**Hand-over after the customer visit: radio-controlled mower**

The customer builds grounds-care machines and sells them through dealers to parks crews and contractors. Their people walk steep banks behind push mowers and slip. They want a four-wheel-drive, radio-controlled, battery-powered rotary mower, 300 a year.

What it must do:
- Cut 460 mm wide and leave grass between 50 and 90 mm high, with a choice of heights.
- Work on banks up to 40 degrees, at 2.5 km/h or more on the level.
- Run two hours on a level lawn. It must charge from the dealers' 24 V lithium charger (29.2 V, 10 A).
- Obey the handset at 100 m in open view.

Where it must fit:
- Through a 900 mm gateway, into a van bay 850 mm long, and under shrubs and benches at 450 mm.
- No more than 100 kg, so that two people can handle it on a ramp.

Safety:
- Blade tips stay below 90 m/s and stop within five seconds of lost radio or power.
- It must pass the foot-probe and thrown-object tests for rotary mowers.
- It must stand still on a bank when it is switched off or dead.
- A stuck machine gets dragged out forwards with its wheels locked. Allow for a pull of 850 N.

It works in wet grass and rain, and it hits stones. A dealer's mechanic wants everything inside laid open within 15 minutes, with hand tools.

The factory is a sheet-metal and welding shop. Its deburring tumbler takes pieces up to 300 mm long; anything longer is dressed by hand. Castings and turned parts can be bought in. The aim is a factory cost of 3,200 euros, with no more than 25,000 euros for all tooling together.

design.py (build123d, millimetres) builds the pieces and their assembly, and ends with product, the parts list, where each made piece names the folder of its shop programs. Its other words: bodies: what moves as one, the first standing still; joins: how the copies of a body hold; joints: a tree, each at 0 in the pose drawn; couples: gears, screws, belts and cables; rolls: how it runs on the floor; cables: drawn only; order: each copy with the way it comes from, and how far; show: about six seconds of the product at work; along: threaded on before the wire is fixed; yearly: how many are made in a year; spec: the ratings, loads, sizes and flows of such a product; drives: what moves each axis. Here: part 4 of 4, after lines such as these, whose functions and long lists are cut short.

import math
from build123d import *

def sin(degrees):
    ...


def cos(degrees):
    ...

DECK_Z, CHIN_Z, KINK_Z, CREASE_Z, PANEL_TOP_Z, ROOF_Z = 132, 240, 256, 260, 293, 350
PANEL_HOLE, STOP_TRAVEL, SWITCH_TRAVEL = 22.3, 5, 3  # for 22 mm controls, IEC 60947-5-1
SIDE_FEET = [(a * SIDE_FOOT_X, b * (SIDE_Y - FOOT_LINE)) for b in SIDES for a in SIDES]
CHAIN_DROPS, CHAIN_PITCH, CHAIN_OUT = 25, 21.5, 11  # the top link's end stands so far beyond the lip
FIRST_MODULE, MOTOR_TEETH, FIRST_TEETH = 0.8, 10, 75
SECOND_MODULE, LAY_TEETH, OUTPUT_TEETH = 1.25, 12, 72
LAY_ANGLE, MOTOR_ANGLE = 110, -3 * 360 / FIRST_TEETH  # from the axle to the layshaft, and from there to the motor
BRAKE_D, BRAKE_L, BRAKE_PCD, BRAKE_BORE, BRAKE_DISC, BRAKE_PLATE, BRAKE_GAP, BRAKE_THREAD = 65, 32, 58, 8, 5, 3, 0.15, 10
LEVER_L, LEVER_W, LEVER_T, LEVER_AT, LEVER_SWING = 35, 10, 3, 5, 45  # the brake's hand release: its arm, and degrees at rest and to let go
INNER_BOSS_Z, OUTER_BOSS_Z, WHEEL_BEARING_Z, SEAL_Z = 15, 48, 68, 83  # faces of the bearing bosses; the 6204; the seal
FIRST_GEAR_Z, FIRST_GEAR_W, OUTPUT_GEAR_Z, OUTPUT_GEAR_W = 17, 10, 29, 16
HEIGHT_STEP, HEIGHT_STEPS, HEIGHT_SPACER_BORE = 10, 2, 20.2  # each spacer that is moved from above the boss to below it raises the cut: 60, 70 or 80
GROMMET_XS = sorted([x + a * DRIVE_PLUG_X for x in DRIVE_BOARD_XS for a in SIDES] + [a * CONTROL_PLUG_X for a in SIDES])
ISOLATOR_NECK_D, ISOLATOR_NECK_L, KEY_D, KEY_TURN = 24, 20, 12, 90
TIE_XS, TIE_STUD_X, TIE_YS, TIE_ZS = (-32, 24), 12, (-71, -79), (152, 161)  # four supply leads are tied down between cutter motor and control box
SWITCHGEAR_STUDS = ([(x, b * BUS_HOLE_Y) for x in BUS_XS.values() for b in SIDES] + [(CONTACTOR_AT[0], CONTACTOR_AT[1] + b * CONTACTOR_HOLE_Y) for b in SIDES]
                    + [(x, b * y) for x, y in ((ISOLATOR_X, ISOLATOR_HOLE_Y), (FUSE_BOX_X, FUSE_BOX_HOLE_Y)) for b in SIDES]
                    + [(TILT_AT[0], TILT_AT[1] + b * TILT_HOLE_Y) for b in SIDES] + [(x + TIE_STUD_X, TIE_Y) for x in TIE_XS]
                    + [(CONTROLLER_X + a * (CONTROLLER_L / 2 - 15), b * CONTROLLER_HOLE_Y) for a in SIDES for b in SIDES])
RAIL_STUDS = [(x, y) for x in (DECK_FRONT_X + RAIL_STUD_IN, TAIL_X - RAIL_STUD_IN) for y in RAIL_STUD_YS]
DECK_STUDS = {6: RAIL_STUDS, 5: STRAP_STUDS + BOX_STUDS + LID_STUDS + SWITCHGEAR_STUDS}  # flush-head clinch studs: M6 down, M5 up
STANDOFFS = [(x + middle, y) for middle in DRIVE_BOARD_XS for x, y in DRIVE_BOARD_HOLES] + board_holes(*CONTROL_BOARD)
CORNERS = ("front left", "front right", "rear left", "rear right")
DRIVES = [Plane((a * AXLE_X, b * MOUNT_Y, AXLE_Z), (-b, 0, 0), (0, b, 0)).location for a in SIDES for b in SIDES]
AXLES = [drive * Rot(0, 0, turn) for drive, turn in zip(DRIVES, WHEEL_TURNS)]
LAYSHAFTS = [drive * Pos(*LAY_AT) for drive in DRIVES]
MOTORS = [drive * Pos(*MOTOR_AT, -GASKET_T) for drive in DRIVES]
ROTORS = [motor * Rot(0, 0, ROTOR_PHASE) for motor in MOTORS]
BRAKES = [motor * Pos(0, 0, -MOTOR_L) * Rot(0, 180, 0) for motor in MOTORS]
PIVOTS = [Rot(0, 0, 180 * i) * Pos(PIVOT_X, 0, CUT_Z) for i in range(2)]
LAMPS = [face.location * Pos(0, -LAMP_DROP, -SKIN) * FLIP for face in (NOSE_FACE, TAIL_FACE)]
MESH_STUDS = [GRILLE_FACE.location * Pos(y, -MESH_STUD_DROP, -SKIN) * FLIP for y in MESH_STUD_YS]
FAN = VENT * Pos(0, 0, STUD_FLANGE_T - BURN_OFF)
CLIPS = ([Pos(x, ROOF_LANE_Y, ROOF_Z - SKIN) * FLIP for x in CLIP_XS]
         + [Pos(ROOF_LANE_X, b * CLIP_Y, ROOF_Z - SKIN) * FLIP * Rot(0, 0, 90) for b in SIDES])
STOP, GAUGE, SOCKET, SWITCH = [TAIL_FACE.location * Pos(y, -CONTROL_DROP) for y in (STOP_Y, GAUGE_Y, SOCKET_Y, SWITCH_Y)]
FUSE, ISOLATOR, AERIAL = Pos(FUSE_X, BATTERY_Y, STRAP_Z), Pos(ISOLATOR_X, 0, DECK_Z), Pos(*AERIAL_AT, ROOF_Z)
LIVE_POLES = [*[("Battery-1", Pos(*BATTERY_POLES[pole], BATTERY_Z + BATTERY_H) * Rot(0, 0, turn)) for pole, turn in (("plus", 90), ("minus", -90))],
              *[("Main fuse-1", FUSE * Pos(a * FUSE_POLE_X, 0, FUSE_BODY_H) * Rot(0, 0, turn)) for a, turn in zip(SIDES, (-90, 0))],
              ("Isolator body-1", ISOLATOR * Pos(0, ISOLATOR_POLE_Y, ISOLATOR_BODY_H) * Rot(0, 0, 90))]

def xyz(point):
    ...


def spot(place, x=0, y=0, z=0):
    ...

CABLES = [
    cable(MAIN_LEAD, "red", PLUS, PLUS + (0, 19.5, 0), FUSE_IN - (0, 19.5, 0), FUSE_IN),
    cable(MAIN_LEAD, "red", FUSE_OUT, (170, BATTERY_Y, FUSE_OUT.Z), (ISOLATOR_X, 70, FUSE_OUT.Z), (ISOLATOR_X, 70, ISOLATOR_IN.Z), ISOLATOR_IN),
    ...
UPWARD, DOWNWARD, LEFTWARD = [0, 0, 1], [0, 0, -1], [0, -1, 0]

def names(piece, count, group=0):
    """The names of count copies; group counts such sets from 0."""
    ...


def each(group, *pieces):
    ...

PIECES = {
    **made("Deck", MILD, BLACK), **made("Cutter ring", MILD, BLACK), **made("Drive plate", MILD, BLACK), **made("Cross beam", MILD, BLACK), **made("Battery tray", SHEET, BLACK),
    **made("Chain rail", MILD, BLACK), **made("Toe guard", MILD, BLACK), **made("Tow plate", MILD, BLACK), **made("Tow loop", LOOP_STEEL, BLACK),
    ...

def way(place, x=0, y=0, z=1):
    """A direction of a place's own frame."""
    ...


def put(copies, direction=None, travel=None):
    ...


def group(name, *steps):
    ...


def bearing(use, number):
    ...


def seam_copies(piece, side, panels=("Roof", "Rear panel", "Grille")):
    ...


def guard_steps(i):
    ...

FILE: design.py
def drive_steps(i):
    out, back, n = way(DRIVES[i]), way(DRIVES[i], z=-1), i + 1
    return [
        group(f"gearbox {n}",
              put(f"Gear case-{n}"), put(names("Dowel", 2, i), out, 20),
              put(f"Motor gasket-{n}", back, 10), put(each(i, "Wheel motor", "Wheel motor rotor"), back, 40), put(names("Motor screw", 3, i), out, 60),
              # The output gear lies between the layshaft's first gear and its outer bearing. So each shaft gets its bearings at the press,
              # and the two are meshed from the side and slip into their seats together
              group(f"gears {n}",
                    group(f"output {n}", put(f"Output shaft-{n}"), put(f"Gear key-{n}", way(AXLES[i], 1, 0, 0), 10), put(f"Output gear-{n}", out, 120),
                          put(f"Gear spacer-{n}", out, 105), put(bearing("Tail", n), back, 14)),
                    put(f"@output {n}"),
                    group(f"layshaft {n}", put(f"Layshaft-{n}"), put(f"First gear-{n}", back, 25), put(bearing("Layshaft", 2 * n - 1), back, 12),
                          put(bearing("Layshaft", 2 * n), out, 12)),
                    put(f"@layshaft {n}", way(DRIVES[i], cos(LAY_ANGLE), sin(LAY_ANGLE), 0), 30)),
              # The first stage lies above the grease that is filled in: 50 g is packed round the motor's pinion and into all teeth before the cover goes on
              put(f"@gears {n}", out, 60), put(f"Case gasket-{n}", out, 110),
              group(f"cover {n}", put(f"Gear cover-{n}"), put(f"Shaft seal-{n}", back, 55), put(bearing("Wheel", n), back, 50), put(f"Circlip-{n}", back, 35)),
              put(f"@cover {n}", out, 110), put(names("Cover screw", 2, i), out, 40), put(f"Seal sleeve-{n}", out, 70), put(f"Brake key-{n}", way(ROTORS[i], 1, 0, 0), 10),
              put(each(i, "Brake body", "Brake plate", "Brake disc", "Brake lever"), back, 20), put(names("Brake screw", 3, i), back, 40)),
        put(f"@gearbox {n}", out, 200), put(names("Gearbox screw", 4, i), out, 75),
        # Each gearbox takes 150 g of lithium EP grease, NLGI 1, the last 100 through the breather's hole; a bead of sealer closes the deck's window round it
        put(f"Breather-{n}", out, 12), put(f"Arch seal-{n}", out, 40)]


def wheel_steps(i):
    out, back, n = way(DRIVES[i]), way(DRIVES[i], z=-1), i + 1
    return [put(f"Hub key-{n}", way(AXLES[i], 1, 0, 0), 10), put(f"Hub-{n}", out, 55), put(f"Hub washer-{n}", out, 25), put(f"Hub nut-{n}", out, 20),
            group(f"wheel {n}", put(f"Rim half-{n}"), put(names("Rim stud", 4, i), out, 20), put(each(i, "Tyre", "Inner tube"), back, 90),
                  put(f"Inner rim half-{n}", back, 60), put(names("Rim nut", 4, i), back, 60)),
            put(f"@wheel {n}", out, 90), put(names("Wheel bolt", 4, i), out, 70)]


def side_steps(side, name):
    return group(name, put(f"{name}-1"), *[{"put": [stud], "path": [way(place, z=-14), way(place, 16, 0, 0), [0, -side * 150, 0]]} for stud, place in seam_copies("Seam stud", side)])


def seam_steps(side, panel):
    nuts, places = zip(*seam_copies("Seam nut", side, [panel]))
    return {"put": list(nuts), "path": [way(places[0], z=15), way(places[0], 40, 0, 0), [0, 0, -200]]}


PANEL_OUT, PANEL_IN, GRILLE_IN = way(STOP), way(STOP, z=-1), way(MESH_STUDS[0])
# The cut edges of deck, ring, rails, toe guard and shell are deburred, brushed to R0.3 in the flat, and are drawn square
# Chassis, rails, roof, grille and cutter holder are welded and coated before anything is bolted to them; the order leaves the coating out
ORDER = [
    put("Deck-1"), put(names("Deck stud", len(DECK_STUDS[5])), DOWNWARD, 20), put(names("Rail stud", len(RAIL_STUDS)), UPWARD, 25),
    put(names("Shell pin", len(SIDE_FEET)), DOWNWARD, 20), put("Cutter ring-1", DOWNWARD, 90), put(names("Drive plate", 4), UPWARD, 70),
    put(names("Cross beam", 2), UPWARD, 40), put("Battery tray-1", UPWARD, 150),
    *guard_steps(0), *guard_steps(1), put("Toe guard-1", DOWNWARD, 80), put(names("Rail nut", len(RAIL_STUDS)), DOWNWARD, 20),
    *[step for i in range(4) for step in drive_steps(i)],
    put(["Cutter motor-1", "Cutter motor rotor-1"], UPWARD, 80), put(names("Cutter motor bolt", 4), DOWNWARD, 90), put("Cutter key-1", [1, 0, 0], 10),
    *[put(spacer, DOWNWARD, 60) for spacer in names("Height spacer", HEIGHT_STEPS)[::-1]],

    group("cutter", put("Blade holder-1"), put("Cutter boss-1", UPWARD, 15), put(names("Blade", 2), DOWNWARD, 15), put(names("Blade bush", 2), DOWNWARD, 15),
          put(names("Blade bolt", 2), DOWNWARD, 35), put(names("Blade nut", 2), UPWARD, 25)),
    put("@cutter", DOWNWARD, 70), put("Cutter washer-1", DOWNWARD, 20), put("Cutter bolt-1", DOWNWARD, 40),
    put("Battery pad-1", UPWARD, 150), put("Battery-1", UPWARD, 150),
    group("strap", put("Battery strap-1"), put(names("Fuse stud", 2), DOWNWARD, 20), put("Main fuse-1", UPWARD, 20), put(names("Fuse nut", 2), UPWARD, 15)),
    put("@strap", UPWARD, 170), put(names("Strap nut", 4), UPWARD, 20), put("Isolator body-1", UPWARD, 160),
    {**put("Isolator key-1", DOWNWARD, 90), "turn": {"at": xyz(ISOLATOR.position), "axis": UPWARD, "angle": KEY_TURN}},
    put(names("Bus bar", 2) + names("Tie mount", len(TIE_XS)) + ["Contactor-1", "Fuse box-1", "Tilt switch-1"], UPWARD, 160),
    {"put": ["Cutter controller-1"], "path": [[0, 0, 40], [-180, 0, 0]]},
    put(names("Switchgear nut", len(SWITCHGEAR_STUDS)), UPWARD, 170), put("Receiver-1", UPWARD, 20), put(names("Terminal boot", len(LIVE_POLES)), UPWARD, 25),
    group("box", put("Control box-1"), put(names("Standoff", len(STANDOFFS)), DOWNWARD, 20), put(names("Grommet", len(GROMMET_XS)), [0, 1, 0], 10)),
    put("@box", UPWARD, 160), put(names("Box nut", 4), UPWARD, 20),
    *[put(names(piece, 2), UPWARD, 90) for piece in ("Heat sink", "Thermal pad", "Drive board")],  # with heat paste under the bars and the box
    put("Control board-1", UPWARD, 90), put(names("Board screw", len(STANDOFFS)), UPWARD, 15), put("Control lid-1", UPWARD, 100), put(names("Lid nut", 4), UPWARD, 20),
    group("shell",
          group("roof", put("Roof-1"), put(names("Vent lip", 2), UPWARD, 20), put("Vent collar-1", UPWARD, 20),
                put(names("Fan stud", 4) + names("Connector stud", 2), DOWNWARD, 20),
                *[put(names("Lamp stud", 2, i), way(lamp), 20) for i, lamp in enumerate(LAMPS)],
                put("Aerial-1", UPWARD, 20), put("Aerial nut-1", DOWNWARD, 15), put("Hood-1", UPWARD, 40),
                *[put(copy, way(lamp), 25) for i, lamp in enumerate(LAMPS) for copy in (f"Lamp lens-{i + 1}", f"LED bar-{i + 1}", names("Lamp nut", 2, i))],
                put("Fan gasket-1", DOWNWARD, 40), put(["Fan frame-1", "Fan rotor-1"], DOWNWARD, 40), put(names("Fan nut", 4), DOWNWARD, 15),
                put(["Shell receptacle-1", *names("Cable clip", len(CLIPS))], DOWNWARD, 20), put(names("Connector nut", 2), DOWNWARD, 15)),
          put("@roof"),
          side_steps(1, "Right side"), put("@Right side", [0, 1, 0], 130), seam_steps(1, "Roof"),
          group("grille", put("Grille-1"), put(names("Mesh stud", 3), GRILLE_IN, 20), put(names("Foot nut", 2), UPWARD, 6), put("Dust mesh-1", GRILLE_IN, 25),
                put(names("Mesh washer", 3), GRILLE_IN, 15), put(names("Mesh nut", 3), GRILLE_IN, 15)),
          put("@grille", LEFTWARD, 500), seam_steps(1, "Grille"),
          group("panel", put("Rear panel-1"), put(names("Foot nut", 2, 1), UPWARD, 6)), put("@panel", LEFTWARD, 500), seam_steps(1, "Rear panel"),
          side_steps(-1, "Left side"), put("@Left side", LEFTWARD, 130), *[seam_steps(-1, panel) for panel in ("Roof", "Grille", "Rear panel")],
          put(["Emergency stop body-1", "Emergency stop head-1"], PANEL_OUT, 20), put(["Main switch body-1", "Main switch button-1"], PANEL_OUT, 45),
          put("Charge socket-1", PANEL_OUT, 35), put(["Battery gauge-1", "Gauge display-1", *names("Gauge key", 2)], PANEL_OUT, 30),
          *[{"put": copies, "path": [way(STOP, z=-50), [0, 0, -150]]} for copies in (names("Panel nut", 3), ["Emergency stop contacts-1"])],
          put("Shell plug-1", [-1, 0, 0], 25)),  # it belongs to the chassis's trunk, and goes in with the shell held over the deck
    put("@shell", UPWARD, 200), put(names("End screw", 4), DOWNWARD, 20),
    *[step for i in range(4) for step in wheel_steps(i)],
]

BODIES, JOINTS, COUPLES, MOTOR_DRIVES = {"frame": []}, [], [], []
# MIG on the chassis, rails and cutter; spot welds under the vent lips, TIG round the collar, capacitor discharge for the studs
JOINS = [[base, copy, "weld"] for base, copies in {
    "Deck-1": ["Cutter ring-1", "Battery tray-1", *names("Drive plate", 4), *names("Shell pin", len(SIDE_FEET))],
    "Cross beam-1": names("Drive plate", 2), "Cross beam-2": names("Drive plate", 2, 1),
    "Chain rail-1": ["Tow plate-1", *names("Chain drop", CHAIN_DROPS)], "Tow plate-1": ["Tow loop-1"], "Chain rail-2": names("Chain drop", CHAIN_DROPS, 1),
    "Roof-1": ["Vent collar-1", *names("Vent lip", 2), *names("Lamp stud", 4), *names("Fan stud", 4), *names("Connector stud", 2)],
    "Grille-1": names("Mesh stud", 3),
    "Blade holder-1": ["Cutter boss-1"]}.items() for copy in copies]
JOINS += [[copy, base, "press"] for base, copies in {  # self-clinching parts
    "Deck-1": names("Deck stud", len(DECK_STUDS[5])) + names("Rail stud", len(RAIL_STUDS)),
    "Left side-1": [stud for stud, _ in seam_copies("Seam stud", -1)], "Right side-1": [stud for stud, _ in seam_copies("Seam stud", 1)],
    "Grille-1": names("Foot nut", 2), "Rear panel-1": names("Foot nut", 2, 1), "Battery strap-1": names("Fuse stud", 2),
    "Control box-1": names("Standoff", len(STANDOFFS))}.items() for copy in copies]
JOINS += [[boot, piece, "press"] for boot, (piece, _) in zip(names("Terminal boot", len(LIVE_POLES)), LIVE_POLES)]
# Polyurethane sealer beds every seam of the shell, across the tail too, and bonds the hood's feet
JOINS += [[side, panel, "glue"] for side in ("Left side-1", "Right side-1") for panel in ("Roof-1", "Grille-1", "Rear panel-1")] + [["Hood-1", "Roof-1", "glue"]]
JOINS += [["Battery gauge-1", "Rear panel-1", "snap"], ["Shell plug-1", "Shell receptacle-1", "snap"]]
JOINS += [["Receiver-1", "Cross beam-2", "glue"], ["Battery pad-1", "Battery tray-1", "glue"], *[[clip, "Roof-1", "glue"] for clip in names("Cable clip", len(CLIPS))]]  # self-adhesive
JOINS += [[lens, "Roof-1", "glue"] for lens in names("Lamp lens", 2)]  # bedded in clear silicone all round the window
JOINS += [[copy, "Battery gauge-1", "glue"] for copy in ("Gauge display-1", *names("Gauge key", 2))]  # they come captive in the bought gauge
for i, corner in enumerate(CORNERS):
    wheel, lay, rotor, n = f"{corner} wheel", f"{corner} layshaft", f"{corner} rotor", i + 1
    BODIES[wheel] = each(i, "Output shaft", "Output gear", "Gear key", "Gear spacer", "Tail bearing inner ring", "Wheel bearing inner ring", "Seal sleeve",
                         "Hub", "Hub key", "Hub washer", "Hub nut", "Tyre", "Inner tube", "Rim half", "Inner rim half")
    BODIES[wheel] += names("Rim stud", 4, i) + names("Rim nut", 4, i) + names("Wheel bolt", 4, i)
    BODIES[lay] = each(i, "Layshaft", "First gear") + names("Layshaft bearing inner ring", 2, i)
    BODIES[rotor] = each(i, "Wheel motor rotor", "Brake disc", "Brake key")
    JOINTS += [{"name": body, "type": "hinge", "on": "frame", "moves": body, "at": xyz(at_place), "axis": LEFTWARD}
               for body, at_place in ((wheel, spot(DRIVES[i], z=WHEEL_BEARING_Z)), (lay, spot(LAYSHAFTS[i], z=OUTPUT_GEAR_Z)), (rotor, spot(MOTORS[i])))]
    # With the shell off and all four levers over, the mower can be pushed, and can't be started
    release = f"{corner} brake release"
    BODIES[release] = each(i, "Brake lever")
    JOINTS.append({"name": release, "type": "hinge", "on": "frame", "moves": release, "at": xyz(spot(BRAKES[i], z=BRAKE_L)), "axis": way(BRAKES[i]),
                   "range": [0, LEVER_SWING], "holds_by": each(i, "Brake lever", "Brake body")})
    COUPLES += [{"follows": lay, "drive": wheel, "ratio": -OUTPUT_TEETH / LAY_TEETH, "between": each(i, "Layshaft", "Output gear")},
                {"follows": rotor, "drive": lay, "ratio": -FIRST_TEETH / MOTOR_TEETH, "between": each(i, "Wheel motor rotor", "First gear")}]
    # 0.87 N m and 2750 rpm at the motor, through 45 : 1 at 93 %; the peak is set by the bridge's limit of 18 A. A rear wheel needs 30 to 37 N m on 40 degrees
    MOTOR_DRIVES.append({"joint": wheel, "by": each(i, "Wheel motor", "Wheel motor rotor"), "rated": 36, "peak": 50, "speed": 367, "brake": True})
    # Dowels (m6) and seal are drawn at their nominal size, and the air is what presses the tyre's beads on the rim
    JOINS += [[copy, f"{base}-{n}", "press"] for base, copies in {
        "Gear case": names("Dowel", 2, i),
        "Gear cover": each(i, "Shaft seal", "Wheel bearing outer ring"),
        "Layshaft": [f"First gear-{n}", *names("Layshaft bearing inner ring", 2, i)],
        "Output shaft": each(i, "Tail bearing inner ring"),
        "Rim half": names("Rim stud", 4, i),
        "Tyre": each(i, "Rim half", "Inner rim half")}.items() for copy in copies]
    JOINS += [[f"Circlip-{n}", f"Gear cover-{n}", "snap"], [f"Arch seal-{n}", f"Gear case-{n}", "glue"]]
BODIES.update({
    "cutter": each(0, "Cutter motor rotor", "Cutter key", "Cutter boss", "Blade holder", "Cutter washer", "Cutter bolt")
    + names("Height spacer", HEIGHT_STEPS) + names("Blade bush", 2) + names("Blade bolt", 2) + names("Blade nut", 2),
    "blade 1": ["Blade-1"], "blade 2": ["Blade-2"], "fan": ["Fan rotor-1"], "stop head": ["Emergency stop head-1"], "switch button": ["Main switch button-1"],
    "key": ["Isolator key-1"]})
JOINTS += [
    {"name": "cutter", "type": "hinge", "on": "frame", "moves": "cutter", "at": [0, 0, DECK_Z], "axis": DOWNWARD},  # clockwise from above, which tightens its bolt
    *[{"name": f"blade {i + 1}", "type": "hinge", "on": "cutter", "moves": f"blade {i + 1}", "at": xyz(pivot.position), "axis": UPWARD, "holds_by": "load"}
      for i, pivot in enumerate(PIVOTS)],  # they swing freely, and their own speed holds them out
    {"name": "fan", "type": "hinge", "on": "frame", "moves": "fan", "at": xyz(FAN.position), "axis": DOWNWARD},  # clockwise from above, which blows out under the hood
    {"name": "emergency stop", "type": "slide", "on": "frame", "moves": "stop head", "at": xyz(STOP.position), "axis": PANEL_IN, "range": [0, STOP_TRAVEL],
     "holds_by": ["Emergency stop head-1", "Emergency stop body-1"]},
    {"name": "main switch", "type": "slide", "on": "frame", "moves": "switch button", "at": xyz(SWITCH.position), "axis": PANEL_IN, "range": [0, SWITCH_TRAVEL],
     "holds_by": ["Main switch button-1", "Main switch body-1"]},
    {"name": "isolator", "type": "hinge", "on": "frame", "moves": "key", "at": xyz(ISOLATOR.position), "axis": UPWARD, "range": [0, KEY_TURN],
     "holds_by": ["Isolator key-1", "Isolator body-1"]}]
WHEEL_JOINTS = [f"{corner} wheel" for corner in CORNERS]

product = {
    "name": "Four-wheel-drive radio-controlled mower",
    "yearly": 300,
    "pieces": PIECES,
    "bodies": BODIES,
    "joins": JOINS,
    "joints": JOINTS,
    "couples": COUPLES,
    "drives": [*MOTOR_DRIVES,
               {"joint": "cutter", "by": ["Cutter motor-1", "Cutter motor rotor-1"], "rated": 2.5, "peak": 4.5, "speed": 18000},
               {"joint": "fan", "by": ["Fan frame-1", "Fan rotor-1"], "rated": 0.003, "peak": 0.006, "speed": 18000}],
    "rolls": {"along": [-1, 0, 0], "wheels": [[joint, f"Tyre-{i + 1}"] for i, joint in enumerate(WHEEL_JOINTS)]},
    # The supply rails, and each load with its driver and cable, are listed above CABLES
    "cables": CABLES,
    "order": ORDER,
    "show": [{"move": {"main switch": SWITCH_TRAVEL}, "seconds": 0.4},
             {"light": True, "move": {"cutter": 720, "fan": 720}, "seconds": 0.8},
             {"move": {"roll": 900, "cutter": 4320, "fan": 4320}, "seconds": 2.6, "steady": True},
             {"move": {"roll": 0, "cutter": 7200, "fan": 7200}, "seconds": 2, "steady": True},
             {"move": {"emergency stop": STOP_TRAVEL, "cutter": 7380}, "seconds": 0.4}],
    # Its two hours on 1024 Wh hold for a level lawn, where cutter, wheels and controls take about 450 W; banks and long grass shorten them
    "spec": {"size": [None, 812, 386], "grams": 85000, "volts": 24, "run_hours": 2,
             "loads": [{"on": "Tow loop-1", "newtons": 850, "way": [-1, 0, 0]},  # dragged with its brakes on
                       {"joint": WHEEL_JOINTS[0], "newton_metres": 50}, {"joint": "cutter", "newton_metres": 5}]},
}
